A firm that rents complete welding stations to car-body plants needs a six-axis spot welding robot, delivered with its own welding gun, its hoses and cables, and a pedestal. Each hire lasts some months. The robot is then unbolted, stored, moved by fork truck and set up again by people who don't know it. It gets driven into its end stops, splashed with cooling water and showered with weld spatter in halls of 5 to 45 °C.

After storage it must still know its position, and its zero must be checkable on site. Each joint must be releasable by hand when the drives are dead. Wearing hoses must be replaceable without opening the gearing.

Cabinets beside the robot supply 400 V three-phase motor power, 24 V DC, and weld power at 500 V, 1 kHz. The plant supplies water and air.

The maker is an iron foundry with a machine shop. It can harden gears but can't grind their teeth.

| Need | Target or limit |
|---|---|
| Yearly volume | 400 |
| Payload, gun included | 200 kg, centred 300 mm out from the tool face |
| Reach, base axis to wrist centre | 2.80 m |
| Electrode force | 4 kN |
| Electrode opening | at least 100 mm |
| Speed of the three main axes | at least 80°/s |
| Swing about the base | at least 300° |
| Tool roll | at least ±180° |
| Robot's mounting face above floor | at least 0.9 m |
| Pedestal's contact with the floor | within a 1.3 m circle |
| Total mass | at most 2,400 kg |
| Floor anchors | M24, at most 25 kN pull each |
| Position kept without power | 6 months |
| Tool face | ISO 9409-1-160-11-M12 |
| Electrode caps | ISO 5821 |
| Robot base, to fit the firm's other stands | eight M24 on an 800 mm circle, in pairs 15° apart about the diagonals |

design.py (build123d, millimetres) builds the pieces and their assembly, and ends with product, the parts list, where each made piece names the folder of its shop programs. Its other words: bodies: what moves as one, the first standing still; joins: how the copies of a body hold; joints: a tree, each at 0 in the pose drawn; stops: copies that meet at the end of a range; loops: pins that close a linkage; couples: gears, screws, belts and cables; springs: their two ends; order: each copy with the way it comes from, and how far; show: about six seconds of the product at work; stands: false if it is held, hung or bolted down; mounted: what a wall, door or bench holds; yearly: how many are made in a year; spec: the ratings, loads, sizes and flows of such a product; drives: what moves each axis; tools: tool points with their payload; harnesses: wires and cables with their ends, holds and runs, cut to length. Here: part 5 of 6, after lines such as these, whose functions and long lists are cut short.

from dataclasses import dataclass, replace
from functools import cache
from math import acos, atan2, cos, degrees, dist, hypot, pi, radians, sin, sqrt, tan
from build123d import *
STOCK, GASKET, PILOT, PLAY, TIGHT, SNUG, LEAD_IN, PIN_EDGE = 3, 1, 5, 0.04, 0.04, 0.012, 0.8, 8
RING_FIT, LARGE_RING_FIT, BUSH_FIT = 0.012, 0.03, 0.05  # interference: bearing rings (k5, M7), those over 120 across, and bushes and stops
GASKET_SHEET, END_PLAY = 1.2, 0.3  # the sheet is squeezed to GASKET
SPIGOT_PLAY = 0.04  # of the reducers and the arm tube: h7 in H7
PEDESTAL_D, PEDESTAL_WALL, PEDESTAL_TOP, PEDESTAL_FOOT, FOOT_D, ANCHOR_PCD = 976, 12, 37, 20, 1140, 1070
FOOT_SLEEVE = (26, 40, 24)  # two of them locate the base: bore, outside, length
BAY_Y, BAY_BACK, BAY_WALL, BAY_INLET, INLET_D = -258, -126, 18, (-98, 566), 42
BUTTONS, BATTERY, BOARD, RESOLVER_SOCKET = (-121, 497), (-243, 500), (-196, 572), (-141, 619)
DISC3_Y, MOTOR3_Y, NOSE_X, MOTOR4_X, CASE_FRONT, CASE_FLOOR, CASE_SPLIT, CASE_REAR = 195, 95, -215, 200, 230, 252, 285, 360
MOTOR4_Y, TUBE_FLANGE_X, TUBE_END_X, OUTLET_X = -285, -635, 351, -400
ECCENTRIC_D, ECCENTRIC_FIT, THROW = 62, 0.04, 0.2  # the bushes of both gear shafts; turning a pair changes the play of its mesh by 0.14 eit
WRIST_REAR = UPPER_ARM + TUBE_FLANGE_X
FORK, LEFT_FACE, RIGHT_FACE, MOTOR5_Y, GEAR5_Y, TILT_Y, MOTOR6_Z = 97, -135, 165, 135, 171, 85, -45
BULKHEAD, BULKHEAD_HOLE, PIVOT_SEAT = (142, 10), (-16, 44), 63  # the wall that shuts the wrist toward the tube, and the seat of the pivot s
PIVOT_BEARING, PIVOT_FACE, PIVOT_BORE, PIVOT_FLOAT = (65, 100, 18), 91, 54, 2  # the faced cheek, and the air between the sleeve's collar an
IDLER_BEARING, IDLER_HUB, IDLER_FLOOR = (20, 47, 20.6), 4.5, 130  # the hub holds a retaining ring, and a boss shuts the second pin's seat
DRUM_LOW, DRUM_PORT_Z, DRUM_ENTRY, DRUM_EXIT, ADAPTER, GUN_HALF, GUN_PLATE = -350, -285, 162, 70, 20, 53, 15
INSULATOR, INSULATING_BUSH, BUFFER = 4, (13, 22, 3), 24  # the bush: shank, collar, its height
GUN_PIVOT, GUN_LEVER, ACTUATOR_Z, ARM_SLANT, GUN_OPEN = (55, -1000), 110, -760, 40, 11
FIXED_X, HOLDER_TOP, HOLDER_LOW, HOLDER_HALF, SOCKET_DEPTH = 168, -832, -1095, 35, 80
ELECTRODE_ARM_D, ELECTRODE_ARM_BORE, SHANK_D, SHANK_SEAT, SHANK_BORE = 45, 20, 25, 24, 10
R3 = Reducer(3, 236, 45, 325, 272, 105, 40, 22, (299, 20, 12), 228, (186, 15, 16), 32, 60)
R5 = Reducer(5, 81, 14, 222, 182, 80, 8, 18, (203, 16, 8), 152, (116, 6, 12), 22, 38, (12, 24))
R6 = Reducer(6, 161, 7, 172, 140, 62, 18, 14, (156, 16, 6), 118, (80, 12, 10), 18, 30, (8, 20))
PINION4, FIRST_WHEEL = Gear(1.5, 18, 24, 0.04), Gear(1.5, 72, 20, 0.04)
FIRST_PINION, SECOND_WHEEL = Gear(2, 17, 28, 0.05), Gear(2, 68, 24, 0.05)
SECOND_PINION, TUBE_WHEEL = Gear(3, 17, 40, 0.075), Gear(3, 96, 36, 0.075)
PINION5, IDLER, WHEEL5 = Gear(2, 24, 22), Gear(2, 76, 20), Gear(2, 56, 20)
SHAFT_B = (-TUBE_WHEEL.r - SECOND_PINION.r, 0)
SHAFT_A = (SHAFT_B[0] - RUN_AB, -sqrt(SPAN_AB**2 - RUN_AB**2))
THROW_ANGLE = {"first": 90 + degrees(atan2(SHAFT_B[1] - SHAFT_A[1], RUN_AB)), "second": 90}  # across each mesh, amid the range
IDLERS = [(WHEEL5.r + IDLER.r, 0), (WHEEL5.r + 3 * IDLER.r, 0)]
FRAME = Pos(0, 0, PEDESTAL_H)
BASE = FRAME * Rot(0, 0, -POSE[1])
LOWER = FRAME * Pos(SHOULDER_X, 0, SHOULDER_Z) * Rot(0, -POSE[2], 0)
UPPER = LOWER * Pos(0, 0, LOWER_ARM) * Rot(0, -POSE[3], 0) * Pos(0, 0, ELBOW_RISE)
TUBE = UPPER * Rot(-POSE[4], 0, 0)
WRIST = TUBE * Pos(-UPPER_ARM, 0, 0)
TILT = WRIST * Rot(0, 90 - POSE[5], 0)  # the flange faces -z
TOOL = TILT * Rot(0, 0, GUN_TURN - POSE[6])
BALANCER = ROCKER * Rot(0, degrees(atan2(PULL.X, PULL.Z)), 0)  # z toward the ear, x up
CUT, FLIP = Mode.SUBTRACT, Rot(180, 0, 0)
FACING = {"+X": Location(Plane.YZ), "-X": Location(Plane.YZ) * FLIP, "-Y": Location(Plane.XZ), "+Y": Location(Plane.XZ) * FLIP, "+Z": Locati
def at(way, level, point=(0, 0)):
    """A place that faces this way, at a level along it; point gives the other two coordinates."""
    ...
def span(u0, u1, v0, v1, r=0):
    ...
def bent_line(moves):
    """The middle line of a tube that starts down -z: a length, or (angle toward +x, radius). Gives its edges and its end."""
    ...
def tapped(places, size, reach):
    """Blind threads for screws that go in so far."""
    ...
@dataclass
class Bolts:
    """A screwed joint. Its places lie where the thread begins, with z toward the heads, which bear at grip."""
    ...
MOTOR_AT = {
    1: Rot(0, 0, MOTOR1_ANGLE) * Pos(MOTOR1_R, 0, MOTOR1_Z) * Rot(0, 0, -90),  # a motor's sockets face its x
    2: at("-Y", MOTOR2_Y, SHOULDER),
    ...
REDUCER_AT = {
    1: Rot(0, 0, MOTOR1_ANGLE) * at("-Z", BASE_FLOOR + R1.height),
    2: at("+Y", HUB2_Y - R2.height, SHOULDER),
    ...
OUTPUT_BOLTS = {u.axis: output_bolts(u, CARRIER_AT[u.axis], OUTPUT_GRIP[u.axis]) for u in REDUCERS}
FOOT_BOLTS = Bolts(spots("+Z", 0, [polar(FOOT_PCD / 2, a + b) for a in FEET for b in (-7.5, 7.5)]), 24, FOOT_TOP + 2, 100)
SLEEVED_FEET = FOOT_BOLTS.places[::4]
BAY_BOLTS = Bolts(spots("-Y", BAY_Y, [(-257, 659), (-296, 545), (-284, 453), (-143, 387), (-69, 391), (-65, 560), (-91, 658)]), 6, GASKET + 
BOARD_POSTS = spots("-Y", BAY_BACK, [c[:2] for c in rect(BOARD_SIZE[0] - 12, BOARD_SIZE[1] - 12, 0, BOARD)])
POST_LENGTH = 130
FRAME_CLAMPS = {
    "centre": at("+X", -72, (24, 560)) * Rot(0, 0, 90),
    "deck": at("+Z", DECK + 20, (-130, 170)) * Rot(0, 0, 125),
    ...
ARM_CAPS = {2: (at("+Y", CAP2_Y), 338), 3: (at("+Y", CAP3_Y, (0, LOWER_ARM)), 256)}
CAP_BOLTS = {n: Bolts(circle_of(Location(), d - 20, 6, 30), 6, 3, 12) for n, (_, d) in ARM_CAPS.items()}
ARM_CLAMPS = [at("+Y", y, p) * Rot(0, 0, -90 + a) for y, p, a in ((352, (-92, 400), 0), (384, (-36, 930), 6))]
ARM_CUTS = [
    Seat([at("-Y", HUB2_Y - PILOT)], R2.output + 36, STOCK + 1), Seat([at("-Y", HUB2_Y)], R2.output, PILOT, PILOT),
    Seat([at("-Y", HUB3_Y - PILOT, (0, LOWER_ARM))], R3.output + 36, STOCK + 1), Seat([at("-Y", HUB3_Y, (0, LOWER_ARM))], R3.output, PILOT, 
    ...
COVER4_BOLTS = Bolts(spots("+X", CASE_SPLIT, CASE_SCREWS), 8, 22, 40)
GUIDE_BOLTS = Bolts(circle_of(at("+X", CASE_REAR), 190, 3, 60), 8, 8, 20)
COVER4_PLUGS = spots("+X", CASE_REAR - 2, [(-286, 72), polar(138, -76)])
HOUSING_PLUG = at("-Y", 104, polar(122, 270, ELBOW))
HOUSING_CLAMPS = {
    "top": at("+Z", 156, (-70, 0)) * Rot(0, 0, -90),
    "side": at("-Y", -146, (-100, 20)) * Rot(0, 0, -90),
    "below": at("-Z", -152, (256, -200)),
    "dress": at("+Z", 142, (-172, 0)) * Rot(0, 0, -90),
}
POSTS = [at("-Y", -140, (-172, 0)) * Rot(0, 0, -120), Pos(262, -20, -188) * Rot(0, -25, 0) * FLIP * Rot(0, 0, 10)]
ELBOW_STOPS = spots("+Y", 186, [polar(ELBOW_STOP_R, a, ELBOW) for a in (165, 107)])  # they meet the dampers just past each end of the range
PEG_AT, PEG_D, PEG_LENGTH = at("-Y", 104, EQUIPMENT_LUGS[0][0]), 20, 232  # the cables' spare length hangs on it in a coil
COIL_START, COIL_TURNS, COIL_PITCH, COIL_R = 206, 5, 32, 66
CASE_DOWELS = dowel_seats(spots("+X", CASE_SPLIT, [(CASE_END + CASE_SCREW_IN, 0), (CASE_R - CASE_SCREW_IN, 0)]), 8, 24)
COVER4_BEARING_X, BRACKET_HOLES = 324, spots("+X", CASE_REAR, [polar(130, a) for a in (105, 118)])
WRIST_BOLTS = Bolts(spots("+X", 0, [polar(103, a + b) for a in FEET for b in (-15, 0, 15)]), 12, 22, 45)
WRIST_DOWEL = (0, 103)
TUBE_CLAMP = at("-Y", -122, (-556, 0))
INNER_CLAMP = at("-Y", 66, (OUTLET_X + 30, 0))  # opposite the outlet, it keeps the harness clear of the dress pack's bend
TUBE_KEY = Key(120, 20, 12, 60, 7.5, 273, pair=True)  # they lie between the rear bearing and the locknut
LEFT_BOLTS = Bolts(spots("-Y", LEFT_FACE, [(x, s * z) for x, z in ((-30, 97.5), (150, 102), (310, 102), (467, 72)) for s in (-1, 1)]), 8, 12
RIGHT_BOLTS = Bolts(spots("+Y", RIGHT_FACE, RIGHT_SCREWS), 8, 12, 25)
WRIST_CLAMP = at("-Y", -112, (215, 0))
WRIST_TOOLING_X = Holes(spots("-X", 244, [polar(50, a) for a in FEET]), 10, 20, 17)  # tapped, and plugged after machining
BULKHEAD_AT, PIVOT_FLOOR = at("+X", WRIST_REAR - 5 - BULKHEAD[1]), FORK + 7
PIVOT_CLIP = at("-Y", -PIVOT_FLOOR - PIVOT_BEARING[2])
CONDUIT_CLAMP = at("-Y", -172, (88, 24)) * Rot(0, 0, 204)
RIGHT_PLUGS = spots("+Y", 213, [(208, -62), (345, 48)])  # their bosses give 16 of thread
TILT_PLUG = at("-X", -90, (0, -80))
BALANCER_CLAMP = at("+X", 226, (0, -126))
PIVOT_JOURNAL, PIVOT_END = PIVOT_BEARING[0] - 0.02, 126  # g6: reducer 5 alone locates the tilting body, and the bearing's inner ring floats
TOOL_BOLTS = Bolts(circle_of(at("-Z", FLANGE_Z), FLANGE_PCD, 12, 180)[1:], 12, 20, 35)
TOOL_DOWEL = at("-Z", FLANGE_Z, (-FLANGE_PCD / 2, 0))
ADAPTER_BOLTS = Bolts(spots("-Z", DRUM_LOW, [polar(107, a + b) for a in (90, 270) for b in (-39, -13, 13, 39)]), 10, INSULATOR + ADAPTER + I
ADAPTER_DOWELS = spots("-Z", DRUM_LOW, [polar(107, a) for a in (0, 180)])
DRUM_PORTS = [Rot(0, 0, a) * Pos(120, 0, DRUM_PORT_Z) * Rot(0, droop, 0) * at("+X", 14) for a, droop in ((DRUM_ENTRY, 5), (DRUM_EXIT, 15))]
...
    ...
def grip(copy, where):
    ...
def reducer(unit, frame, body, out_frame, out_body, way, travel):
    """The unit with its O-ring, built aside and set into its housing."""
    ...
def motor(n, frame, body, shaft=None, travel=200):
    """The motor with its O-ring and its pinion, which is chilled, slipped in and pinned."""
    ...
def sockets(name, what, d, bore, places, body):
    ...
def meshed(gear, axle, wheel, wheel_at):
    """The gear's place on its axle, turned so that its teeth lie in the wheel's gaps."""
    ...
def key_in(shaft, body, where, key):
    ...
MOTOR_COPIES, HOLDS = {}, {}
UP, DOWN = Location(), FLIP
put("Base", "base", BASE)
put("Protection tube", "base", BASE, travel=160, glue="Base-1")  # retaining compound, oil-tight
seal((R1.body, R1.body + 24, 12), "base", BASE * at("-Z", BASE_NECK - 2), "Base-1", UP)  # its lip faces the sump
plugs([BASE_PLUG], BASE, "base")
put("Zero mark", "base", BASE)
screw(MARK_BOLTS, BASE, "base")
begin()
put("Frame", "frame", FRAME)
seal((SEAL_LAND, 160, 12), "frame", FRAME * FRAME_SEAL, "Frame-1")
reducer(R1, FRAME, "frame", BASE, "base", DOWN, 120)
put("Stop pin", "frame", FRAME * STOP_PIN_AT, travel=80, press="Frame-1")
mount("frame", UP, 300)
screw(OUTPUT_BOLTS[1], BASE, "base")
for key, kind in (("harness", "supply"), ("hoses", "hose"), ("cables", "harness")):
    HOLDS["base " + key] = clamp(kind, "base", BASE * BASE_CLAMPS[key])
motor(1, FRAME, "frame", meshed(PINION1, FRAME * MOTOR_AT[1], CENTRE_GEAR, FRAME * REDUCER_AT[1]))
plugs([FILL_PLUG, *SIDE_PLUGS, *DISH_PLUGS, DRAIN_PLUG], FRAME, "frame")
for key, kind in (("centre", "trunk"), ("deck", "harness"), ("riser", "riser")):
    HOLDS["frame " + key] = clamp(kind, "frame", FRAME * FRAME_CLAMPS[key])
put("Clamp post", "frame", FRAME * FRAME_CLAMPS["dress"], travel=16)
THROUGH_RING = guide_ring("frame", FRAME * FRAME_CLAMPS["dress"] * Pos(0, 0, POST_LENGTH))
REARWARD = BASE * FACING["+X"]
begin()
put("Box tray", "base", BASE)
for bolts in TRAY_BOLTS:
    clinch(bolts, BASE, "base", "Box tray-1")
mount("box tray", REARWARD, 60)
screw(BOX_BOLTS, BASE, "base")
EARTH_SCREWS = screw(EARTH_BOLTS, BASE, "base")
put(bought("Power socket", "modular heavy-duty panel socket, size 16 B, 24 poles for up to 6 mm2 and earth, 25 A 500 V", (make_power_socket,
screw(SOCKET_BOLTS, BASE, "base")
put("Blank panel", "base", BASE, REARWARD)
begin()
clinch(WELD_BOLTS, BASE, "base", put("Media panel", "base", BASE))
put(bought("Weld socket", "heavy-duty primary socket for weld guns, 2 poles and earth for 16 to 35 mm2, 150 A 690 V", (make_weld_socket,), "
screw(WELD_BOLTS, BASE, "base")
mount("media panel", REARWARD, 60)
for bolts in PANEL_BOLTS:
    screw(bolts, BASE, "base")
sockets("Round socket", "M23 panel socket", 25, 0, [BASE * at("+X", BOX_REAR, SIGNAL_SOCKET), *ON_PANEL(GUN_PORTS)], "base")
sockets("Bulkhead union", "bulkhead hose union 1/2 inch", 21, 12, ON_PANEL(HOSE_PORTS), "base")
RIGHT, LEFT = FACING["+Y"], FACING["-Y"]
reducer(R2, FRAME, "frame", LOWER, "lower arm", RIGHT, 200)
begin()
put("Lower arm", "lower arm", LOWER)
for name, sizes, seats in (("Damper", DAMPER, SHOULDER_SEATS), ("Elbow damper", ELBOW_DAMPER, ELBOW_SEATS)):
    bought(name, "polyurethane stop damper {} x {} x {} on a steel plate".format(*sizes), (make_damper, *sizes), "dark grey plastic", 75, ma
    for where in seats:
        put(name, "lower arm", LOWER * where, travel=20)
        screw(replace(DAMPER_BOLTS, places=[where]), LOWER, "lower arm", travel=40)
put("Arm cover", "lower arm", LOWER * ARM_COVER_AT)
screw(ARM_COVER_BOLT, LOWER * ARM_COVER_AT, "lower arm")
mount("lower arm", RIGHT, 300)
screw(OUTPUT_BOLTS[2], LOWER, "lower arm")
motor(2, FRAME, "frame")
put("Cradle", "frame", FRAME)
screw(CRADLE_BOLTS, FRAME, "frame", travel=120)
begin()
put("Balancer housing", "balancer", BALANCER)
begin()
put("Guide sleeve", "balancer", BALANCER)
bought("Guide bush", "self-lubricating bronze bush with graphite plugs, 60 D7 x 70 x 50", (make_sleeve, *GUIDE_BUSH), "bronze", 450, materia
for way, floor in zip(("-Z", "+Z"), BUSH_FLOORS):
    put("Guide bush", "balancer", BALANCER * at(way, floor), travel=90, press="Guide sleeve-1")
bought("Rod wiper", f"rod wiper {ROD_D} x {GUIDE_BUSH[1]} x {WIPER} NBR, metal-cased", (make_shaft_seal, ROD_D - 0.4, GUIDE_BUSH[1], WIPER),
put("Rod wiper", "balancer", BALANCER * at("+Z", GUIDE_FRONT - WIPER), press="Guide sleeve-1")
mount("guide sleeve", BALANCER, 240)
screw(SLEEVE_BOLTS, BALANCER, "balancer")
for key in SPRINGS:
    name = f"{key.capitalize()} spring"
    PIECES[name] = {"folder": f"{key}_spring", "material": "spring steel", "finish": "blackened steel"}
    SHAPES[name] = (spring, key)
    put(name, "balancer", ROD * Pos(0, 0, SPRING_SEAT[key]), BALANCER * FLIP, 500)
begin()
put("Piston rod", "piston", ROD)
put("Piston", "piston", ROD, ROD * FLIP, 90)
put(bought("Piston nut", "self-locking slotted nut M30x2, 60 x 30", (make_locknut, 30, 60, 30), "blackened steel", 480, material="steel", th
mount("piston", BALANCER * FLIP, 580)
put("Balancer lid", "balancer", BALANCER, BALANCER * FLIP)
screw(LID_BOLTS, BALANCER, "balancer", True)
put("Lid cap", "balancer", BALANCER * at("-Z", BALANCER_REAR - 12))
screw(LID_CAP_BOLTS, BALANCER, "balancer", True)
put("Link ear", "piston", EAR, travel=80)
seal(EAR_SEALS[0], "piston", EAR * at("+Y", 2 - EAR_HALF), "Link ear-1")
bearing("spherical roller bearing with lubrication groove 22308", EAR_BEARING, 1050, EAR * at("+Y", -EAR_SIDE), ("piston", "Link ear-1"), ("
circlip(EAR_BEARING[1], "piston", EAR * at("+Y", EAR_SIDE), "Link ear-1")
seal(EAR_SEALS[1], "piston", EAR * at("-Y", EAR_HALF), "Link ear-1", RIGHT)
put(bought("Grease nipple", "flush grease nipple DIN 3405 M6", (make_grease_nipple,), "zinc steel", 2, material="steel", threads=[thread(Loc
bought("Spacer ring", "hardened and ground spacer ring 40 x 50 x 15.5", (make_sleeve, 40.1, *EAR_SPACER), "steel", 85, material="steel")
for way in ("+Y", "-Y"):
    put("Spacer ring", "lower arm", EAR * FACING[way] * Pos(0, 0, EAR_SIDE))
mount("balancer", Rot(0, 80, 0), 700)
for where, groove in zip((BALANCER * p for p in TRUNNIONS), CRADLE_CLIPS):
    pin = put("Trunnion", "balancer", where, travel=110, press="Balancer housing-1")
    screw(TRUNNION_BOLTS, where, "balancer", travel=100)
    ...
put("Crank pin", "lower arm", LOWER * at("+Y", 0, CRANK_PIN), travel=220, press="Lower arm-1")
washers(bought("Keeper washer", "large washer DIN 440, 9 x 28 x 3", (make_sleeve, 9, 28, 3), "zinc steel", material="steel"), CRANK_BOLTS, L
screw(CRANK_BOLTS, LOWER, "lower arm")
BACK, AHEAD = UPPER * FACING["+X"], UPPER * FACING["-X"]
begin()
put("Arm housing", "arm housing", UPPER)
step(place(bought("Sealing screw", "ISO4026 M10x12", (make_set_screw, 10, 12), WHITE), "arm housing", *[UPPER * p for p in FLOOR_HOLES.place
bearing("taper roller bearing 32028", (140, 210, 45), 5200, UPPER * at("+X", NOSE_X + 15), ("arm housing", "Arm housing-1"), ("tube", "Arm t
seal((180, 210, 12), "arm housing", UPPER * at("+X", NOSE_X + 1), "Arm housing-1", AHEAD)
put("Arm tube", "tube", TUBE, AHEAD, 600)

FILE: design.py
bearing("taper roller bearing 32024", (120, 180, 38), 3250, UPPER * at("+X", CASE_FLOOR - 38), ("arm housing", "Arm housing-1"), ("tube", "Arm tube-1"), BACK, 160)
AXLES = {"first": UPPER * at("+X", 0, SHAFT_A), "second": UPPER * at("+X", 0, SHAFT_B)}
ROLLER = ("cylindrical roller bearing NJ205", (25, 52, 15), 140)
# The play is measured on a trial build; both bushes of a shaft are then pressed in at the angle that leaves 0.04 at the tightest tooth
for key in ("first", "second"):
    bush = put("Eccentric bush", "arm housing", AXLES[key] * Rot(0, 0, THROW_ANGLE[key]) * at("+Z", CASE_FLOOR - 15, (-THROW, 0)), press="Arm housing-1")
    bearing(*ROLLER, AXLES[key] * Pos(0, 0, CASE_FLOOR - 15), ("arm housing", bush), (f"{key} shaft", f"{key.capitalize()} shaft-1"))
TUBE_AXLE = TUBE * at("+X", 0)
SECOND_AXLE = meshed(SECOND_PINION, AXLES["second"], TUBE_WHEEL, TUBE_AXLE)
FIRST_AXLE = meshed(FIRST_PINION, AXLES["first"], SECOND_WHEEL, SECOND_AXLE)
key_in("Arm tube-1", "tube", TUBE_AXLE, TUBE_KEY)
put("Tube wheel", "tube", TUBE_AXLE * Pos(0, 0, FRONT_PLANE), travel=110, press="Arm tube-1")
put(bought("Tube locknut", "bearing locknut M115x2, 150 x 19, with locking screw", (make_locknut, 115, 150, 19), "steel", 1000, material="steel", threads=[thread(Pos(0, 0, 19), 115, 19, False, 2)]), "tube", TUBE * at("+X", 294))
put("Second shaft", "second shaft", SECOND_AXLE, travel=120)
key_in("Second shaft-1", "second shaft", SECOND_AXLE, KEYS["second wheel"])
begin()
put("First shaft", "first shaft", FIRST_AXLE)
key_in("First shaft-1", "first shaft", FIRST_AXLE, KEYS["first wheel"])
put("First wheel", "first shaft", FIRST_AXLE * Pos(0, 0, FRONT_PLANE), AHEAD, press="First shaft-1")
mount("intermediate gear", BACK, 120)
put("Second wheel", "second shaft", SECOND_AXLE * Pos(0, 0, REAR_PLANE), press="Second shaft-1")
dowels(8, 24, "arm housing", [UPPER * p for p in CASE_DOWELS.places], "Arm housing-1")
begin()
put("Gearcase cover", "arm housing", UPPER)
put("Gearcase gasket", "arm housing", UPPER, AHEAD, 20)
for key in ("first", "second"):
    bush = put("Eccentric bush", "arm housing", AXLES[key] * Rot(0, 0, THROW_ANGLE[key]) * at("-Z", COVER4_BEARING_X + 15 + END_PLAY, (-THROW, 0)), press="Gearcase cover-1")
    bearing(*ROLLER, AXLES[key] * Pos(0, 0, COVER4_BEARING_X), ("arm housing", bush), (f"{key} shaft", f"{key.capitalize()} shaft-1"), AHEAD)
seal((110, 130, 12), "arm housing", UPPER * at("-X", 349), "Gearcase cover-1")
plugs(COVER4_PLUGS, UPPER, "arm housing")
mount("gearcase cover", BACK, 90)
screw(COVER4_BOLTS, UPPER, "arm housing")
put("Tube liner", "tube", TUBE_AXLE, travel=600, press="Arm tube-1")
put("Cable guide", "arm housing", UPPER, BACK)
screw(GUIDE_BOLTS, UPPER, "arm housing")
reducer(R3, UPPER, "arm housing", LOWER, "lower arm", RIGHT, 160)
motor(3, UPPER, "arm housing")
motor(4, UPPER, "arm housing", meshed(PINION4, UPPER * MOTOR_AT[4], FIRST_WHEEL, FIRST_AXLE), 100)
plugs([HOUSING_PLUG], UPPER, "arm housing")
for where in ELBOW_STOPS:
    put("Elbow stop", "arm housing", UPPER * where, press="Arm housing-1")
mount("upper arm", LEFT, 200)
screw(OUTPUT_BOLTS[3], LOWER, "lower arm")

# Axes 5 and 6: the wrist is built apart
begin()
put("Wrist housing", "tube", WRIST)
diamond_dowel(10, 20, "tube", WRIST * at("+X", WRIST_REAR, WRIST_DOWEL), WRIST * at("+X", WRIST_REAR), "Wrist housing-1")
step(place("Sealing screw", "tube", *[WRIST * p for p in WRIST_TOOLING_X.places]), AHEAD, 14)
begin()
put("Tilting body", "tilt", TILT)
reducer(R6, TILT, "tilt", TOOL, "flange", TILT * FLIP, 120)
motor(6, TILT, "tilt")
plugs([TILT_PLUG], TILT, "tilt")
put("Tool flange", "flange", TOOL, TOOL * FLIP)
screw(OUTPUT_BOLTS[6], TOOL, "flange")
mount("tilting body", AHEAD, 300)
reducer(R5, WRIST, "tube", TILT, "tilt", RIGHT, 120)
screw(OUTPUT_BOLTS[5], TILT, "tilt")
bought("Connection seal", "foam sealing ring 52 x 63 x 10, EPDM", (make_sleeve, 52, PIVOT_SEAT, 10), "black rubber", material="foam")
put("Connection seal", "tilt", TILT * at("-Y", -55.5), travel=90)  # the sleeve squeezes it to 7 against motor 6
put("Pivot sleeve", "tilt", TILT * LEFT, travel=90, press="Tilting body-1")
bearing("sealed deep groove ball bearing 6013", PIVOT_BEARING, 440, WRIST * at("-Y", -PIVOT_FLOOR), ("tube", "Wrist housing-1"), ("tilt", None))
circlip(PIVOT_BEARING[1], "tube", WRIST * PIVOT_CLIP, "Wrist housing-1")
bought("Pivot grommet", f"slit strain relief insert {PIVOT_BORE} x 12 with two holes", (make_pivot_grommet,), "black rubber", material="rubber NBR")
GROMMET_AT = TILT * at("-Y", 20 - PIVOT_END)
grommet = put("Pivot grommet", "tilt", GROMMET_AT, travel=30, press="Pivot sleeve-1")
for key, (x, _) in PIVOT_HOLES.items():
    HOLDS["pivot " + key] = grip(grommet, GROMMET_AT * Pos(x, 0, 6))
key_in("Reducer 5 input gear-1", "input 5", WRIST * REDUCER_AT[5], KEYS["axis 5 wheel"])
put("Axis 5 wheel", "input 5", WRIST * at("+Y", GEAR5_Y), press="Reducer 5 input gear-1")
for k, centre in enumerate(IDLERS, 1):
    pin = put("Idler pin", "tube", WRIST * at("+Y", RIGHT_FACE, centre), press="Wrist housing-1")
    where = WRIST * at("+Y", GEAR5_Y, centre)
    begin()
    wheel = put("Idler", f"idler {k}", where * Rot(0, 0, k * 180 / IDLER.teeth))
    bearing("double row ball bearing 3204", IDLER_BEARING, 160, where, (f"idler {k}", wheel), ("tube", pin), where * FLIP)
    circlip(IDLER_BEARING[1], f"idler {k}", where * FLIP, wheel)
    mount(f"idler {k}", where, 50)
    shaft_circlip(IDLER_BEARING[0], "tube", where * Pos(0, 0, IDLER_BEARING[2]), pin)
motor(5, WRIST, "tube", meshed(PINION5, WRIST * MOTOR_AT[5], IDLER, PLACES["Idler"][-1]), 340)
put("Gear cover gasket", "tube", WRIST, RIGHT)
put("Gear cover", "tube", WRIST, RIGHT)
screw(RIGHT_BOLTS, WRIST, "tube")
plugs(RIGHT_PLUGS, WRIST, "tube")
HOLDS["wrist"] = clamp("wrist", "tube", WRIST * WRIST_CLAMP)
bought("Bulkhead seal", "split cable entry plate 142 x 10, NBR on a steel core", (make_bulkhead,), "black rubber", material="rubber NBR")
HOLDS["bulkhead"] = grip(put("Bulkhead seal", "tube", WRIST * BULKHEAD_AT, press="Wrist housing-1"), WRIST * BULKHEAD_AT * at("+Z", BULKHEAD[1] / 2, BULKHEAD_HOLE))
mount("wrist", AHEAD, 100)
screw(WRIST_BOLTS, TUBE * Pos(TUBE_FLANGE_X, 0, 0), "tube", True, singly=True)

# Boards, cable holds and the covers that close over the harness
bought("Inlet seal", "split sealing grommet for seven cables, for a 42 hole", (make_inlet_seal,), "black rubber", material="rubber EPDM")
INLET = FRAME * at("-Y", BAY_BACK, BAY_INLET)
HOLDS["compartment"] = grip(put("Inlet seal", "frame", INLET, travel=30, snap="Frame-1"), INLET * Pos(0, 0, -8))
step(place(bought("Board spacer", "hexagon spacer M4 x 12, male-female", (make_spacer, 12), "brass", 4, material="brass", threads=[thread(Location(), 4, 6, True), thread(Pos(0, 0, 12), 4, 8)]), "frame", *[FRAME * p for p in BOARD_POSTS]), LEFT, 20)
put("Measurement board", "frame", FRAME * at("-Y", BAY_BACK - 12, BOARD), travel=140)
screw(Bolts([p * Pos(0, 0, 12) for p in BOARD_POSTS], 4, 1.6, 8), FRAME, "frame")
for key in ("top", "side", "below"):
    HOLDS["housing " + key] = clamp("harness", "arm housing", UPPER * HOUSING_CLAMPS[key])
bought("Grommet", "split cable grommet for a 64 hole, bore 30", (make_grommet,), "black rubber", material="rubber EPDM")
for n, name in ((2, "Shoulder cap"), (3, "Elbow cap")):
    where = LOWER * ARM_CAPS[n][0]
    cap = put(name, "lower arm", where)
    screw(CAP_BOLTS[n], where, "lower arm")
    HOLDS[name.lower()] = grip(put("Grommet", "lower arm", where, travel=20, snap=cap), where)
HOLDS["inner"] = clamp("harness", "tube", TUBE * INNER_CLAMP)
put("Outlet guard", "tube", TUBE, LEFT)
screw(OUTLET_BOLTS, TUBE, "tube")
put("Compartment gasket", "frame", FRAME, LEFT)
begin()
put("Compartment cover", "frame", FRAME)
for bolts in (GUARD_BOLTS, BATTERY_BOLTS):
    clinch(bolts, FRAME, "frame", "Compartment cover-1")
step(place(bought("Board pillar", f"hexagon spacer M4 x {PILLAR}, female", (make_pillar, PILLAR), "brass", 3, material="brass", threads=[thread(Pos(0, 0, PILLAR), 4, PILLAR)]), "frame", *[FRAME * p for p in BRAKE_POSTS]), RIGHT, 20)
screw(Bolts([p * FLIP for p in BRAKE_POSTS], 4, 3, 8), FRAME, "frame")
put("Brake release board", "frame", FRAME * at("-Y", BAY_Y - GASKET + PILLAR + 1.6, BUTTONS), RIGHT)
screw(Bolts([p * Pos(0, 0, PILLAR) for p in BRAKE_POSTS], 4, 1.6, 6), FRAME, "frame")
sockets("Resolver socket", "M12 panel socket, 12 poles", 16, 0, [FRAME * at("-Y", BAY_Y - GASKET - 3, RESOLVER_SOCKET)], "frame")
put("Button membrane", "frame", FRAME, LEFT)
put("Button guard", "frame", FRAME, LEFT)
screw(GUARD_BOLTS, FRAME, "frame")
mount("compartment cover", LEFT, 100)
screw(BAY_BOLTS, FRAME, "frame", True)
put("Battery gasket", "frame", FRAME, LEFT)
begin()
put("Battery lid", "frame", FRAME)
put(bought("Battery", "lithium battery pack 7.2 V 7.2 Ah, four primary A cells, with lead", (make_battery,), "blue plastic", 110, material="PVC"), "frame", FRAME * at("+Y", BAY_FACE - GASKET, BATTERY), glue="Battery lid-1")  # on a self-adhesive hook-and-loop pad
mount("battery", LEFT, 80)
screw(BATTERY_BOLTS, FRAME, "frame")
put("Cable cover gasket", "tube", WRIST, LEFT)
put("Cable cover", "tube", WRIST, LEFT)
screw(LEFT_BOLTS, WRIST, "tube")

# Dress pack: hoses and cables run side by side to the rear post, and as one bundle from there to the drum on the flange
twin_clamp("Twin clamp", "frame", "frame", FRAME * FRAME_CLAMPS["coil"])
twin_clamp("Twin conduit clamp", "balancer", "balancer", BALANCER * BALANCER_CLAMP)
for key, where in zip(("arm low", "arm high"), ARM_CLAMPS):
    twin_clamp("Twin conduit clamp", key, "lower arm", LOWER * where)
twin_clamp("Twin conduit clamp", "housing", "arm housing", UPPER * HOUSING_CLAMPS["dress"])
for where in POSTS:
    put("Clamp post", "arm housing", UPPER * where, travel=16)
FRONT_POST, REAR_POST = (UPPER * p * Pos(0, 0, POST_LENGTH) for p in POSTS)
twin_clamp("Twin clamp", "front post", "arm housing", FRONT_POST)
HOLDS["rear post"] = clamp("dress", "arm housing", REAR_POST)
peg = put("Coil peg", "arm housing", UPPER * PEG_AT, travel=10)
COIL_TIES = [UPPER * Pos(PEG_AT.position - (0, COIL_START - k * COIL_PITCH, (PEG_D + CLAMP["harness"][0]) / 2)) for k in range(COIL_TURNS + 1)]
HOLDS |= {f"coil {k}": {"tie": peg, "at": point(where), "along": heading(where, (1, 0, 0))} for k, where in enumerate(COIL_TIES)}
HOLDS["tube"] = clamp("conduit", "tube", TUBE * TUBE_CLAMP)
HOLDS["cover"] = clamp("conduit", "tube", WRIST * CONDUIT_CLAMP)
dowels(12, 24, "flange", [TOOL * TOOL_DOWEL], "Tool flange-1")
put("Dress drum", "flange", TOOL, TOOL * FLIP)
screw(TOOL_BOLTS, TOOL, "flange")
bought("Conduit socket", "split conduit end socket M75x1.5, bore 58", (make_conduit_socket,), "black plastic", material="PA6", threads=[thread(Location(), 75, 36, True)])
HOLDS["drum"] = grip(put("Conduit socket", "flange", TOOL * DRUM_PORTS[0]), TOOL * DRUM_PORTS[0] * Pos(0, 0, 30))
bought("Cable gland", "split multi-cable gland M75x1.5 with a rubber star and rounded mouths", (make_cable_gland,), "black plastic", material="PA6", threads=[thread(Location(), 75, 36, True)])
HOLDS["gun"] = grip(put("Cable gland", "flange", TOOL * DRUM_PORTS[1]), TOOL * DRUM_PORTS[1] * Pos(0, 0, 10))
(BOND_SCREW,) = screw(BOND_BOLT, TOOL, "flange")

# Gun
GUN_LEFT, GUN_RIGHT = TOOL * LEFT, TOOL * RIGHT
bought("Electrode cap", "electrode cap ISO 5821, 16 x 20, CuCrZr", (make_electrode_cap,), "copper", 28, material="copper")
bought("Cap adaptor", "electrode cap adaptor 12, taper 1:10, CuCrZr", (make_cap_adaptor,), "copper", 11, material="copper")
bought("Feed plug", "water tube holder M22x1.5 with a barbed collet for a 6 tube", (make_feed_plug,), "brass", material="brass", threads=[thread(Location(), 22, 22, True)])
bought("Hose nipple", "push-on hose nipple M10, bore 5", (make_hose_nipple,), "brass", material="brass", threads=[thread(Location(), 10, 11, True)])
TIPS = {}

def electrode(kind, body, socket, holder):
    """An arm with its shank, water tube and cap, clamped in its socket."""
    root = TOOL * socket * Pos(0, 0, SOCKET_DEPTH)
    start = root * bent_line(BENDS[f"{kind.lower()} electrode arm"])[1] * Pos(0, 0, SHANK_GRIP)
    end = start * bent_line(BENDS[f"{kind.lower()} shank"])[1]
    begin()
    arm = put(f"{kind} electrode arm", body, root, clamp=holder)
    shank = put(f"{kind} shank", body, start, start * FLIP, SHANK_GRIP + 5, press=arm)
    adaptor = put("Cap adaptor", body, end, end * FLIP, 12, press=shank)
    (tube,) = place(bought(f"{kind} feed tube", "PTFE tube 6 x 4, cut to length", (make_feed_tube, kind.lower()), "white plastic", material="PTFE", flexible=True), body, root * Pos(0, 0, FEED_COLLAR + 2))
    STEPS[-1].append({"put": [tube], "in_place": "threaded"})
    begin()
    put("Feed plug", body, root, crimp=tube)
    o_ring(ELECTRODE_ARM_BORE, body, root * Pos(0, 0, FEED_COLLAR - 4), root * FLIP)
    mount(f"{kind.lower()} feed plug", root, 120)
    put("Electrode cap", body, end * Pos(0, 0, -CAP_GAP), end * FLIP, 10, press=adaptor)
    step(place("Hose nipple", body, *[root * p for p in WATER_PORTS]), GUN_RIGHT, 14)
    mount(f"{kind.lower()} electrode", root * FLIP, 90)
    screw(PINCH_BOLTS, TOOL * socket, body)
    TIPS[kind] = (TOOL.inverse() * end * Pos(0, 0, -CAP_GAP - 20)).position - Vector(GUN_PIVOT[0], 0, GUN_PIVOT[1])


begin()
put("Gun plate", "flange", TOOL)
begin()
put("Gun bracket", "flange", TOOL)
dowel_pairs(*PLATE_DOWELS["bracket"][0], "flange", [TOOL * p for p in SIDE_DOWELS["bracket"].places], "Gun bracket-1")
dowel_pairs(10, 20, "flange", [TOOL * p for p in BRACKET_DOWELS], "Gun bracket-1")
mount("gun bracket", GUN_LEFT, 60)
tapping = threads(PLATE_BOLTS["-Y", "transformer"].tapped, PLATE_BOLTS["+Y", "transformer"].tapped, SHUNT_BOLTS["transformer"].tapped, tapped(BUFFERS[:3], 6, 8))
put(bought("Weld transformer", "water-cooled 1 kHz weld transformer with rectifier, 500 V 90 kVA", (make_transformer,), "grey paint", 26000, material="steel", threads=tapping), "flange", TOOL, GUN_LEFT)
begin()
put("Fixed holder", "flange", TOOL)
dowel_pairs(*PLATE_DOWELS["holder"][0], "flange", [TOOL * p for p in SIDE_DOWELS["holder"].places], "Fixed holder-1")
mount("fixed holder", GUN_LEFT, 120)
screw(TERMINAL_BOLTS, TOOL, "flange")
for key in PLATE_SCREWS:
    screw(PLATE_BOLTS["+Y", key], TOOL, "flange")
put(bought("Gun pivot pin", "hardened and ground pin 25 m6 x 136", (make_dowel, 25.02, 136), "steel", 520, material="steel"), "flange", TOOL * at("-Y", GUN_HALF + GUN_PLATE, GUN_PIVOT), press="Gun plate-1")
begin()
put("Gun lever", "gun lever", TOOL)
for name, centre in (("Pivot bush", GUN_PIVOT), ("Rod bush", ROD_PIN)):
    for way, y in (("-Y", -HOLDER_HALF), ("+Y", HOLDER_HALF)):
        put(name, "gun lever", TOOL * at(way, y, centre), press="Gun lever-1")
SERVO_GUN = "servo gun actuator with roller screw, 400 V 1.5 kW, 20 kN, with brake and resolver"
ACTUATOR_AT = TOOL * Pos(ACTUATOR[0], 0, ACTUATOR_Z)
step([
    *place(bought("Gun actuator", SERVO_GUN, (make_actuator,), "black paint", 10500, material="aluminium"), "actuator", ACTUATOR_AT),
    *place(bought("Gun actuator rod", SERVO_GUN, (make_actuator_rod,), "steel", 2000, material="steel"), "actuator rod", ACTUATOR_AT),
], TOOL, 100)
put(bought("Rod bolt", "shoulder screw 25 x 100, M20", (make_rod_bolt,), "blackened steel", 570, material="steel", threads=[thread(Pos(0, 0, -100), 20, 27, True)]), "actuator rod", TOOL * at("-Y", -50, ROD_PIN), travel=130)
put(bought("Rod nut", "ISO7040 M20", (make_rod_nut,), "zinc steel"), "actuator rod", TOOL * at("+Y", 50, ROD_PIN))
put(bought("Shunt", "flexible laminated copper shunt, 600 mm2", (make_shunt,), "copper", 900, material="copper", flexible=True), "flange", TOOL, GUN_LEFT, 100)
screw(SHUNT_BOLTS["lever"], TOOL, "gun lever")
mount("gun lever", GUN_LEFT, 160)
screw(SHUNT_BOLTS["transformer"], TOOL, "flange")
put("Gun plate", "flange", TOOL * NEAR_PLATE, GUN_LEFT, press="Gun pivot pin-1")
for key in PLATE_SCREWS:
    screw(PLATE_BOLTS["-Y", key], TOOL, "flange")
electrode("Fixed", "flange", FIXED_SOCKET, "Fixed holder-1")
electrode("Moving", "gun lever", MOVING_SOCKET, "Gun lever-1")
put("Spatter shield", "flange", TOOL, GUN_LEFT)
screw(SHIELD_BOLTS, TOOL, "flange")
washers("Keeper washer", KEEPER_BOLT, TOOL, "flange")
screw(KEEPER_BOLT, TOOL, "flange")
put("Gun adapter", "flange", TOOL)
screw(BRACKET_BOLTS, TOOL, "flange")
bought("Ceramic dowel", "zirconia dowel pin 10 m6 x 30", (make_dowel, 10 + RING_FIT, 30), "white plastic", 14, material="ceramic")
for where in ADAPTER_DOWELS:
    put("Ceramic dowel", "flange", TOOL * where * at("-Z", INSULATOR + 13), press="Gun adapter-1")
put("Gun insulator", "flange", TOOL)
mount("gun", TOOL * FLIP, 100)
bought("Insulating bush", "insulating collar bush for M10, glass-epoxy", (make_insulating_bush,), "brown plastic", material="FR4")
step(place("Insulating bush", "flange", *[TOOL * p * Pos(0, 0, INSULATOR + ADAPTER) for p in ADAPTER_BOLTS.places]), TOOL * FLIP, 24)
washers(bought("Washer M10", "ISO7089 M10", (make_sleeve, 10.5, 20, 2)), ADAPTER_BOLTS, TOOL, "flange")
screw(ADAPTER_BOLTS, TOOL, "flange")
put(bought("Water manifold", "cooling water manifold with sealed spigots, hose nipples and two shut-off air couplings", (make_manifold,), "aluminium", 900, material="aluminium"), "flange", TOOL, GUN_RIGHT)
screw(MANIFOLD_BOLTS, TOOL, "flange")
put("Hose bracket", "flange", TOOL, TOOL * FACING["+X"])
screw(HOSE_BRACKET_BOLTS, TOOL, "flange")
HOLDS["hose bracket"] = {"tie": "Hose bracket-1", "at": point(TOOL * Pos(PLATE_REAR - 5.2, HOSE_TIE[0] + 22, HOSE_TIE[1])), "along": heading(TOOL)}
bought("Hood buffer", "rubber mount 20 x 24, M6 male-female", (make_buffer,), "black rubber", 20, material="rubber NR", threads=[thread(Location(), 6, 8, True), thread(Pos(0, 0, BUFFER), 6, 10)])
for side in (BUFFERS, EDGE_BUFFERS):
    step(place("Hood buffer", "flange", *[TOOL * p for p in side]), TOOL * side[0], 12)
put("Gun hood", "flange", TOOL, GUN_LEFT, 200)
for bolts in HOOD_BOLTS:
    washers(bought("Hood washer", "large washer DIN 9021, 6.4 x 18 x 1.6", (make_sleeve, *HOOD_WASHER), "zinc steel", material="steel"), bolts, TOOL, "flange")
    screw(bolts, TOOL, "flange")

# Pedestal: fillet welds all round. The robot is set on it once the clamps under its base are closed
begin()
put("Pedestal foot", "base", Location())
put("Pedestal shell", "base", Pos(0, 0, PEDESTAL_FOOT), weld="Pedestal foot-1")
put("Pedestal top", "base", BASE, weld="Pedestal shell-1")
bought("Foot sleeve", "hardened and ground guide sleeve {} x {} x {}".format(*FOOT_SLEEVE), (ring_of, tuple(span(FOOT_SLEEVE[0] / 2, (FOOT_SLEEVE[1] - SPIGOT_PLAY) / 2, 0, FOOT_SLEEVE[2], -1))), "steel", material="steel")
for where in SLEEVED_FEET:
    put("Foot sleeve", "base", BASE * where * Pos(0, 0, -FOOT_SLEEVE[2] / 3))
mount("pedestal", DOWN, 100)
for where in FOOT_BOLTS.seen(BASE).heads:
    put(bought("Washer M24", "ISO7089 M24", (make_sleeve, 25, 44, 4)), "base", where * Pos(0, 0, -4), travel=110)
    put(bought("Foot bolt", "ISO4017 M24x100", (make_foot_bolt,), "blackened steel"), "base", where, travel=110)
for k, end in enumerate(BOX_ENDS, 1):
    begin()
    channel = put("Box end", "base", BASE * end)
    for bolts in (*CORNER_BOLTS, END_BOLTS):
        clinch(bolts, BASE * end, "base", channel)
    mount(f"box end {k}", BASE * end * FACING["+Y"], 40)
    for bolts in CORNER_BOLTS:
        screw(bolts, BASE * end, "base")
    put("Box gasket", "base", BASE * end, BASE * end * RIGHT, 20)
put("Box hood", "base", BASE, REARWARD, 300)
for bolts in (BOX_HOOD_BOLTS, *[END_BOLTS.seen(end) for end in BOX_ENDS]):
    screw(bolts, BASE, "base")


@cache
def shape(name):
    make, *sizes = SHAPES[name]
    return make(*sizes)


if __name__ == "__main__":
    assembly = Compound(children=[
        *[p * shape("Base") for p in PLACES["Base"]],  # Base
        *[p * shape("Protection tube") for p in PLACES["Protection tube"]],  # Protection tube
        *[p * shape("Shaft seal 410x434x12") for p in PLACES["Shaft seal 410x434x12"]],  # Shaft seal 410x434x12
        *[p * shape("Oil plug") for p in PLACES["Oil plug"]],  # Oil plug
        *[p * shape("Zero mark") for p in PLACES["Zero mark"]],  # Zero mark
        *[p * shape("Screw M4x12") for p in PLACES["Screw M4x12"]],  # Screw M4x12
        *[p * shape("Frame") for p in PLACES["Frame"]],  # Frame
        *[p * shape("Shaft seal 130x160x12") for p in PLACES["Shaft seal 130x160x12"]],  # Shaft seal 130x160x12
        *[p * shape("Reducer 1 case") for p in PLACES["Reducer 1 case"]],  # Reducer 1 case
        *[p * shape("Reducer 1 main bearing") for p in PLACES["Reducer 1 main bearing"]],  # Reducer 1 main bearing
        *[p * shape("Reducer 1 carrier") for p in PLACES["Reducer 1 carrier"]],  # Reducer 1 carrier
        *[p * shape("Reducer 1 cycloid disc") for p in PLACES["Reducer 1 cycloid disc"]],  # Reducer 1 cycloid disc
        *[p * shape("Reducer 1 crankshaft") for p in PLACES["Reducer 1 crankshaft"]],  # Reducer 1 crankshaft
        *[p * shape("Reducer 1 input gear") for p in PLACES["Reducer 1 input gear"]],  # Reducer 1 input gear
        *[p * shape("O-ring 405x3") for p in PLACES["O-ring 405x3"]],  # O-ring 405x3
        *[p * shape("Screw M12x45") for p in PLACES["Screw M12x45"]],  # Screw M12x45
        *[p * shape("Stop pin") for p in PLACES["Stop pin"]],  # Stop pin
        *[p * shape("Screw M16x45") for p in PLACES["Screw M16x45"]],  # Screw M16x45
        *[p * shape("Supply clamp") for p in PLACES["Supply clamp"]],  # Supply clamp
        *[p * shape("Dress clamp") for p in PLACES["Dress clamp"]],  # Dress clamp
        *[p * shape("Large motor housing") for p in PLACES["Large motor housing"]],  # Large motor housing
        *[p * shape("Large motor stator") for p in PLACES["Large motor stator"]],  # Large motor stator
        *[p * shape("Large motor front bearing") for p in PLACES["Large motor front bearing"]],  # Large motor front bearing
        *[p * shape("Large motor rear bearing") for p in PLACES["Large motor rear bearing"]],  # Large motor rear bearing
        *[p * shape("Large motor brake") for p in PLACES["Large motor brake"]],  # Large motor brake
        *[p * shape("Large motor resolver") for p in PLACES["Large motor resolver"]],  # Large motor resolver
        *[p * shape("Large motor rotor") for p in PLACES["Large motor rotor"]],  # Large motor rotor
        *[p * shape("O-ring 125x3") for p in PLACES["O-ring 125x3"]],  # O-ring 125x3
        *[p * shape("Axis 1 pinion") for p in PLACES["Axis 1 pinion"]],  # Axis 1 pinion
        *[p * shape("Dowel 8x40") for p in PLACES["Dowel 8x40"]],  # Dowel 8x40
        *[p * shape("Screw M12x40") for p in PLACES["Screw M12x40"]],  # Screw M12x40
        *[p * shape("Trunk clamp") for p in PLACES["Trunk clamp"]],  # Trunk clamp
        *[p * shape("Harness clamp") for p in PLACES["Harness clamp"]],  # Harness clamp
        *[p * shape("Riser clamp") for p in PLACES["Riser clamp"]],  # Riser clamp
        *[p * shape("Guide ring") for p in PLACES["Guide ring"]],  # Guide ring
        *[p * shape("Coil peg") for p in PLACES["Coil peg"]],  # Coil peg
        *[p * shape("Hose clamp") for p in PLACES["Hose clamp"]],  # Hose clamp
        *[p * shape("Twin clamp") for p in PLACES["Twin clamp"]],  # Twin clamp
        *[p * shape("Twin conduit clamp") for p in PLACES["Twin conduit clamp"]],  # Twin conduit clamp
        *[p * shape("Box tray") for p in PLACES["Box tray"]],  # Box tray
        *[p * shape("Clinch nut M6") for p in PLACES["Clinch nut M6"]],  # Clinch nut M6
        *[p * shape("Clinch nut M4") for p in PLACES["Clinch nut M4"]],  # Clinch nut M4

        *[p * shape("Screw M8x16") for p in PLACES["Screw M8x16"]],  # Screw M8x16
        *[p * shape("Screw M6x16") for p in PLACES["Screw M6x16"]],  # Screw M6x16
        *[p * shape("Power socket") for p in PLACES["Power socket"]],  # Power socket
        *[p * shape("Screw M4x10") for p in PLACES["Screw M4x10"]],  # Screw M4x10
        *[p * shape("Blank panel") for p in PLACES["Blank panel"]],  # Blank panel
        *[p * shape("Media panel") for p in PLACES["Media panel"]],  # Media panel
        *[p * shape("Weld socket") for p in PLACES["Weld socket"]],  # Weld socket
        *[p * shape("Screw M6x12") for p in PLACES["Screw M6x12"]],  # Screw M6x12
        *[p * shape("Round socket") for p in PLACES["Round socket"]],  # Round socket
        *[p * shape("Round socket nut") for p in PLACES["Round socket nut"]],  # Round socket nut
        *[p * shape("Bulkhead union") for p in PLACES["Bulkhead union"]],  # Bulkhead union
        *[p * shape("Bulkhead union nut") for p in PLACES["Bulkhead union nut"]],  # Bulkhead union nut
        *[p * shape("Reducer 2 case") for p in PLACES["Reducer 2 case"]],  # Reducer 2 case
        *[p * shape("Reducer 2 main bearing") for p in PLACES["Reducer 2 main bearing"]],  # Reducer 2 main bearing
        *[p * shape("Reducer 2 seal") for p in PLACES["Reducer 2 seal"]],  # Reducer 2 seal
        *[p * shape("Reducer 2 carrier") for p in PLACES["Reducer 2 carrier"]],  # Reducer 2 carrier
        *[p * shape("Reducer 2 cycloid disc") for p in PLACES["Reducer 2 cycloid disc"]],  # Reducer 2 cycloid disc
        *[p * shape("Reducer 2 crankshaft") for p in PLACES["Reducer 2 crankshaft"]],  # Reducer 2 crankshaft
        *[p * shape("O-ring 335x3") for p in PLACES["O-ring 335x3"]],  # O-ring 335x3
        *[p * shape("Lower arm") for p in PLACES["Lower arm"]],  # Lower arm
        *[p * shape("Damper") for p in PLACES["Damper"]],  # Damper
        *[p * shape("Elbow damper") for p in PLACES["Elbow damper"]],  # Elbow damper
        *[p * shape("Arm cover") for p in PLACES["Arm cover"]],  # Arm cover
        *[p * shape("Screw M16x50") for p in PLACES["Screw M16x50"]],  # Screw M16x50
        *[p * shape("Reducer 2 input gear") for p in PLACES["Reducer 2 input gear"]],  # Reducer 2 input gear
        *[p * shape("Cradle") for p in PLACES["Cradle"]],  # Cradle
        *[p * shape("Balancer housing") for p in PLACES["Balancer housing"]],  # Balancer housing
        *[p * shape("Guide sleeve") for p in PLACES["Guide sleeve"]],  # Guide sleeve
        *[p * shape("Guide bush") for p in PLACES["Guide bush"]],  # Guide bush
        *[p * shape("Rod wiper") for p in PLACES["Rod wiper"]],  # Rod wiper
        *[p * shape("Screw M10x30") for p in PLACES["Screw M10x30"]],  # Screw M10x30
        *[p * shape("Outer spring") for p in PLACES["Outer spring"]],  # Outer spring
        *[p * shape("Middle spring") for p in PLACES["Middle spring"]],  # Middle spring
        *[p * shape("Inner spring") for p in PLACES["Inner spring"]],  # Inner spring
        *[p * shape("Piston rod") for p in PLACES["Piston rod"]],  # Piston rod
        *[p * shape("Piston") for p in PLACES["Piston"]],  # Piston
        *[p * shape("Piston nut") for p in PLACES["Piston nut"]],  # Piston nut
        *[p * shape("Balancer lid") for p in PLACES["Balancer lid"]],  # Balancer lid
        *[p * shape("Painted screw M12x35") for p in PLACES["Painted screw M12x35"]],  # Painted screw M12x35
        *[p * shape("Lid cap") for p in PLACES["Lid cap"]],  # Lid cap
        *[p * shape("Painted screw M10x16") for p in PLACES["Painted screw M10x16"]],  # Painted screw M10x16
        *[p * shape("Link ear") for p in PLACES["Link ear"]],  # Link ear
        *[p * shape("Shaft seal 50x80x8") for p in PLACES["Shaft seal 50x80x8"]],  # Shaft seal 50x80x8
        *[p * shape("Bearing 22308 outer ring") for p in PLACES["Bearing 22308 outer ring"]],  # Bearing 22308 outer ring
        *[p * shape("Bearing 22308 inner ring") for p in PLACES["Bearing 22308 inner ring"]],  # Bearing 22308 inner ring
        *[p * shape("Circlip 90") for p in PLACES["Circlip 90"]],  # Circlip 90
        *[p * shape("Shaft seal 50x90x8") for p in PLACES["Shaft seal 50x90x8"]],  # Shaft seal 50x90x8
        *[p * shape("Grease nipple") for p in PLACES["Grease nipple"]],  # Grease nipple
        *[p * shape("Spacer ring") for p in PLACES["Spacer ring"]],  # Spacer ring
        *[p * shape("Trunnion") for p in PLACES["Trunnion"]],  # Trunnion
        *[p * shape("Screw M10x60") for p in PLACES["Screw M10x60"]],  # Screw M10x60
        *[p * shape("Shaft seal 70x90x10") for p in PLACES["Shaft seal 70x90x10"]],  # Shaft seal 70x90x10
        *[p * shape("Bearing 6211 outer ring") for p in PLACES["Bearing 6211 outer ring"]],  # Bearing 6211 outer ring
        *[p * shape("Bearing 6211 inner ring") for p in PLACES["Bearing 6211 inner ring"]],  # Bearing 6211 inner ring
        *[p * shape("Circlip 100") for p in PLACES["Circlip 100"]],  # Circlip 100
        *[p * shape("End cap") for p in PLACES["End cap"]],  # End cap
        *[p * shape("Crank pin") for p in PLACES["Crank pin"]],  # Crank pin
        *[p * shape("Keeper washer") for p in PLACES["Keeper washer"]],  # Keeper washer
        *[p * shape("Arm housing") for p in PLACES["Arm housing"]],  # Arm housing
        *[p * shape("Bearing 32028 outer ring") for p in PLACES["Bearing 32028 outer ring"]],  # Bearing 32028 outer ring
        *[p * shape("Bearing 32028 inner ring") for p in PLACES["Bearing 32028 inner ring"]],  # Bearing 32028 inner ring
        *[p * shape("Shaft seal 180x210x12") for p in PLACES["Shaft seal 180x210x12"]],  # Shaft seal 180x210x12
        *[p * shape("Arm tube") for p in PLACES["Arm tube"]],  # Arm tube
        *[p * shape("Bearing 32024 outer ring") for p in PLACES["Bearing 32024 outer ring"]],  # Bearing 32024 outer ring
        *[p * shape("Bearing 32024 inner ring") for p in PLACES["Bearing 32024 inner ring"]],  # Bearing 32024 inner ring
        *[p * shape("Eccentric bush") for p in PLACES["Eccentric bush"]],  # Eccentric bush
        *[p * shape("Bearing NJ205 outer ring") for p in PLACES["Bearing NJ205 outer ring"]],  # Bearing NJ205 outer ring
        *[p * shape("Bearing NJ205 inner ring") for p in PLACES["Bearing NJ205 inner ring"]],  # Bearing NJ205 inner ring
        *[p * shape("Key 20x12x40") for p in PLACES["Key 20x12x40"]],  # Key 20x12x40
        *[p * shape("Tube wheel") for p in PLACES["Tube wheel"]],  # Tube wheel
        *[p * shape("Tube locknut") for p in PLACES["Tube locknut"]],  # Tube locknut
        *[p * shape("Second shaft") for p in PLACES["Second shaft"]],  # Second shaft
        *[p * shape("Key 10x8x20") for p in PLACES["Key 10x8x20"]],  # Key 10x8x20
        *[p * shape("First shaft") for p in PLACES["First shaft"]],  # First shaft
        *[p * shape("Key 8x7x28") for p in PLACES["Key 8x7x28"]],  # Key 8x7x28
        *[p * shape("First wheel") for p in PLACES["First wheel"]],  # First wheel
        *[p * shape("Second wheel") for p in PLACES["Second wheel"]],  # Second wheel
        *[p * shape("Dowel 8x24") for p in PLACES["Dowel 8x24"]],  # Dowel 8x24
        *[p * shape("Gearcase cover") for p in PLACES["Gearcase cover"]],  # Gearcase cover
        *[p * shape("Gearcase gasket") for p in PLACES["Gearcase gasket"]],  # Gearcase gasket
        *[p * shape("Shaft seal 110x130x12") for p in PLACES["Shaft seal 110x130x12"]],  # Shaft seal 110x130x12
        *[p * shape("Screw M8x40") for p in PLACES["Screw M8x40"]],  # Screw M8x40
        *[p * shape("Tube liner") for p in PLACES["Tube liner"]],  # Tube liner
        *[p * shape("Cable guide") for p in PLACES["Cable guide"]],  # Cable guide
        *[p * shape("Screw M8x20") for p in PLACES["Screw M8x20"]],  # Screw M8x20
        *[p * shape("Reducer 3 case") for p in PLACES["Reducer 3 case"]],  # Reducer 3 case
        *[p * shape("Reducer 3 main bearing") for p in PLACES["Reducer 3 main bearing"]],  # Reducer 3 main bearing
        *[p * shape("Reducer 3 seal") for p in PLACES["Reducer 3 seal"]],  # Reducer 3 seal
        *[p * shape("Reducer 3 carrier") for p in PLACES["Reducer 3 carrier"]],  # Reducer 3 carrier
        *[p * shape("Reducer 3 cycloid disc") for p in PLACES["Reducer 3 cycloid disc"]],  # Reducer 3 cycloid disc
        *[p * shape("Reducer 3 crankshaft") for p in PLACES["Reducer 3 crankshaft"]],  # Reducer 3 crankshaft
        *[p * shape("O-ring 267x3") for p in PLACES["O-ring 267x3"]],  # O-ring 267x3
        *[p * shape("Reducer 3 input gear") for p in PLACES["Reducer 3 input gear"]],  # Reducer 3 input gear
        *[p * shape("Medium motor housing") for p in PLACES["Medium motor housing"]],  # Medium motor housing
        *[p * shape("Medium motor stator") for p in PLACES["Medium motor stator"]],  # Medium motor stator
        *[p * shape("Medium motor front bearing") for p in PLACES["Medium motor front bearing"]],  # Medium motor front bearing
        *[p * shape("Medium motor rear bearing") for p in PLACES["Medium motor rear bearing"]],  # Medium motor rear bearing
        *[p * shape("Medium motor brake") for p in PLACES["Medium motor brake"]],  # Medium motor brake
        *[p * shape("Medium motor resolver") for p in PLACES["Medium motor resolver"]],  # Medium motor resolver
        *[p * shape("Medium motor rotor") for p in PLACES["Medium motor rotor"]],  # Medium motor rotor
        *[p * shape("O-ring 90x3") for p in PLACES["O-ring 90x3"]],  # O-ring 90x3
        *[p * shape("Axis 4 pinion") for p in PLACES["Axis 4 pinion"]],  # Axis 4 pinion
        *[p * shape("Dowel 6x30") for p in PLACES["Dowel 6x30"]],  # Dowel 6x30
        *[p * shape("Screw M8x25") for p in PLACES["Screw M8x25"]],  # Screw M8x25
        *[p * shape("Elbow stop") for p in PLACES["Elbow stop"]],  # Elbow stop
        *[p * shape("Wrist housing") for p in PLACES["Wrist housing"]],  # Wrist housing
        *[p * shape("Diamond dowel 10x20") for p in PLACES["Diamond dowel 10x20"]],  # Diamond dowel 10x20
        *[p * shape("Sealing screw") for p in PLACES["Sealing screw"]],  # Sealing screw
        *[p * shape("Tilting body") for p in PLACES["Tilting body"]],  # Tilting body
        *[p * shape("Reducer 6 case") for p in PLACES["Reducer 6 case"]],  # Reducer 6 case
        *[p * shape("Reducer 6 main bearing") for p in PLACES["Reducer 6 main bearing"]],  # Reducer 6 main bearing
        *[p * shape("Reducer 6 seal") for p in PLACES["Reducer 6 seal"]],  # Reducer 6 seal
        *[p * shape("Reducer 6 carrier") for p in PLACES["Reducer 6 carrier"]],  # Reducer 6 carrier
        *[p * shape("Reducer 6 cycloid disc") for p in PLACES["Reducer 6 cycloid disc"]],  # Reducer 6 cycloid disc
        *[p * shape("Reducer 6 crankshaft") for p in PLACES["Reducer 6 crankshaft"]],  # Reducer 6 crankshaft
        *[p * shape("Spring pin 8x20") for p in PLACES["Spring pin 8x20"]],  # Spring pin 8x20
        *[p * shape("O-ring 135x3") for p in PLACES["O-ring 135x3"]],  # O-ring 135x3
        *[p * shape("Screw M6x25") for p in PLACES["Screw M6x25"]],  # Screw M6x25
        *[p * shape("Small motor housing") for p in PLACES["Small motor housing"]],  # Small motor housing
        *[p * shape("Small motor stator") for p in PLACES["Small motor stator"]],  # Small motor stator
        *[p * shape("Small motor front bearing") for p in PLACES["Small motor front bearing"]],  # Small motor front bearing
        *[p * shape("Small motor rear bearing") for p in PLACES["Small motor rear bearing"]],  # Small motor rear bearing
        *[p * shape("Small motor brake") for p in PLACES["Small motor brake"]],  # Small motor brake
        *[p * shape("Small motor resolver") for p in PLACES["Small motor resolver"]],  # Small motor resolver
        *[p * shape("Small motor rotor") for p in PLACES["Small motor rotor"]],  # Small motor rotor
        *[p * shape("O-ring 75x3") for p in PLACES["O-ring 75x3"]],  # O-ring 75x3
        *[p * shape("Reducer 6 input gear") for p in PLACES["Reducer 6 input gear"]],  # Reducer 6 input gear
        *[p * shape("Dowel 5x22") for p in PLACES["Dowel 5x22"]],  # Dowel 5x22
        *[p * shape("Tool flange") for p in PLACES["Tool flange"]],  # Tool flange
        *[p * shape("Reducer 5 case") for p in PLACES["Reducer 5 case"]],  # Reducer 5 case
        *[p * shape("Reducer 5 main bearing") for p in PLACES["Reducer 5 main bearing"]],  # Reducer 5 main bearing
        *[p * shape("Reducer 5 seal") for p in PLACES["Reducer 5 seal"]],  # Reducer 5 seal
        *[p * shape("Reducer 5 carrier") for p in PLACES["Reducer 5 carrier"]],  # Reducer 5 carrier
        *[p * shape("Reducer 5 cycloid disc") for p in PLACES["Reducer 5 cycloid disc"]],  # Reducer 5 cycloid disc
        *[p * shape("Reducer 5 crankshaft") for p in PLACES["Reducer 5 crankshaft"]],  # Reducer 5 crankshaft
        *[p * shape("Reducer 5 input gear") for p in PLACES["Reducer 5 input gear"]],  # Reducer 5 input gear
        *[p * shape("Spring pin 12x24") for p in PLACES["Spring pin 12x24"]],  # Spring pin 12x24
        *[p * shape("Dowel 12x24") for p in PLACES["Dowel 12x24"]],  # Dowel 12x24
        *[p * shape("O-ring 177x3") for p in PLACES["O-ring 177x3"]],  # O-ring 177x3
        *[p * shape("Screw M8x30") for p in PLACES["Screw M8x30"]],  # Screw M8x30
        *[p * shape("Screw M12x85") for p in PLACES["Screw M12x85"]],  # Screw M12x85
        *[p * shape("Connection seal") for p in PLACES["Connection seal"]],  # Connection seal
        *[p * shape("Pivot sleeve") for p in PLACES["Pivot sleeve"]],  # Pivot sleeve
        *[p * shape("Bearing 6013 outer ring") for p in PLACES["Bearing 6013 outer ring"]],  # Bearing 6013 outer ring
        *[p * shape("Bearing 6013 inner ring") for p in PLACES["Bearing 6013 inner ring"]],  # Bearing 6013 inner ring
        *[p * shape("Pivot grommet") for p in PLACES["Pivot grommet"]],  # Pivot grommet
        *[p * shape("Key 6x6x16") for p in PLACES["Key 6x6x16"]],  # Key 6x6x16
        *[p * shape("Axis 5 wheel") for p in PLACES["Axis 5 wheel"]],  # Axis 5 wheel
        *[p * shape("Idler pin") for p in PLACES["Idler pin"]],  # Idler pin
        *[p * shape("Circlip 47") for p in PLACES["Circlip 47"]],  # Circlip 47
        *[p * shape("Circlip 20") for p in PLACES["Circlip 20"]],  # Circlip 20
        *[p * shape("Idler") for p in PLACES["Idler"]],  # Idler
        *[p * shape("Bearing 3204 outer ring") for p in PLACES["Bearing 3204 outer ring"]],  # Bearing 3204 outer ring
        *[p * shape("Bearing 3204 inner ring") for p in PLACES["Bearing 3204 inner ring"]],  # Bearing 3204 inner ring
        *[p * shape("Axis 5 pinion") for p in PLACES["Axis 5 pinion"]],  # Axis 5 pinion
        *[p * shape("Gear cover gasket") for p in PLACES["Gear cover gasket"]],  # Gear cover gasket
        *[p * shape("Gear cover") for p in PLACES["Gear cover"]],  # Gear cover
        *[p * shape("Wrist clamp") for p in PLACES["Wrist clamp"]],  # Wrist clamp
        *[p * shape("Bulkhead seal") for p in PLACES["Bulkhead seal"]],  # Bulkhead seal
        *[p * shape("Painted screw M12x45") for p in PLACES["Painted screw M12x45"]],  # Painted screw M12x45
        *[p * shape("Inlet seal") for p in PLACES["Inlet seal"]],  # Inlet seal
        *[p * shape("Board spacer") for p in PLACES["Board spacer"]],  # Board spacer
        *[p * shape("Measurement board") for p in PLACES["Measurement board"]],  # Measurement board
        *[p * shape("Screw M4x8") for p in PLACES["Screw M4x8"]],  # Screw M4x8
        *[p * shape("Shoulder cap") for p in PLACES["Shoulder cap"]],  # Shoulder cap
        *[p * shape("Grommet") for p in PLACES["Grommet"]],  # Grommet
        *[p * shape("Elbow cap") for p in PLACES["Elbow cap"]],  # Elbow cap
        *[p * shape("Outlet guard") for p in PLACES["Outlet guard"]],  # Outlet guard
        *[p * shape("Screw M5x12") for p in PLACES["Screw M5x12"]],  # Screw M5x12
        *[p * shape("Compartment gasket") for p in PLACES["Compartment gasket"]],  # Compartment gasket
        *[p * shape("Compartment cover") for p in PLACES["Compartment cover"]],  # Compartment cover
        *[p * shape("Board pillar") for p in PLACES["Board pillar"]],  # Board pillar
        *[p * shape("Brake release board") for p in PLACES["Brake release board"]],  # Brake release board
        *[p * shape("Screw M4x6") for p in PLACES["Screw M4x6"]],  # Screw M4x6
        *[p * shape("Resolver socket") for p in PLACES["Resolver socket"]],  # Resolver socket
        *[p * shape("Resolver socket nut") for p in PLACES["Resolver socket nut"]],  # Resolver socket nut
        *[p * shape("Button membrane") for p in PLACES["Button membrane"]],  # Button membrane
        *[p * shape("Button guard") for p in PLACES["Button guard"]],  # Button guard
        *[p * shape("Painted screw M6x16") for p in PLACES["Painted screw M6x16"]],  # Painted screw M6x16
        *[p * shape("Battery gasket") for p in PLACES["Battery gasket"]],  # Battery gasket
        *[p * shape("Battery lid") for p in PLACES["Battery lid"]],  # Battery lid
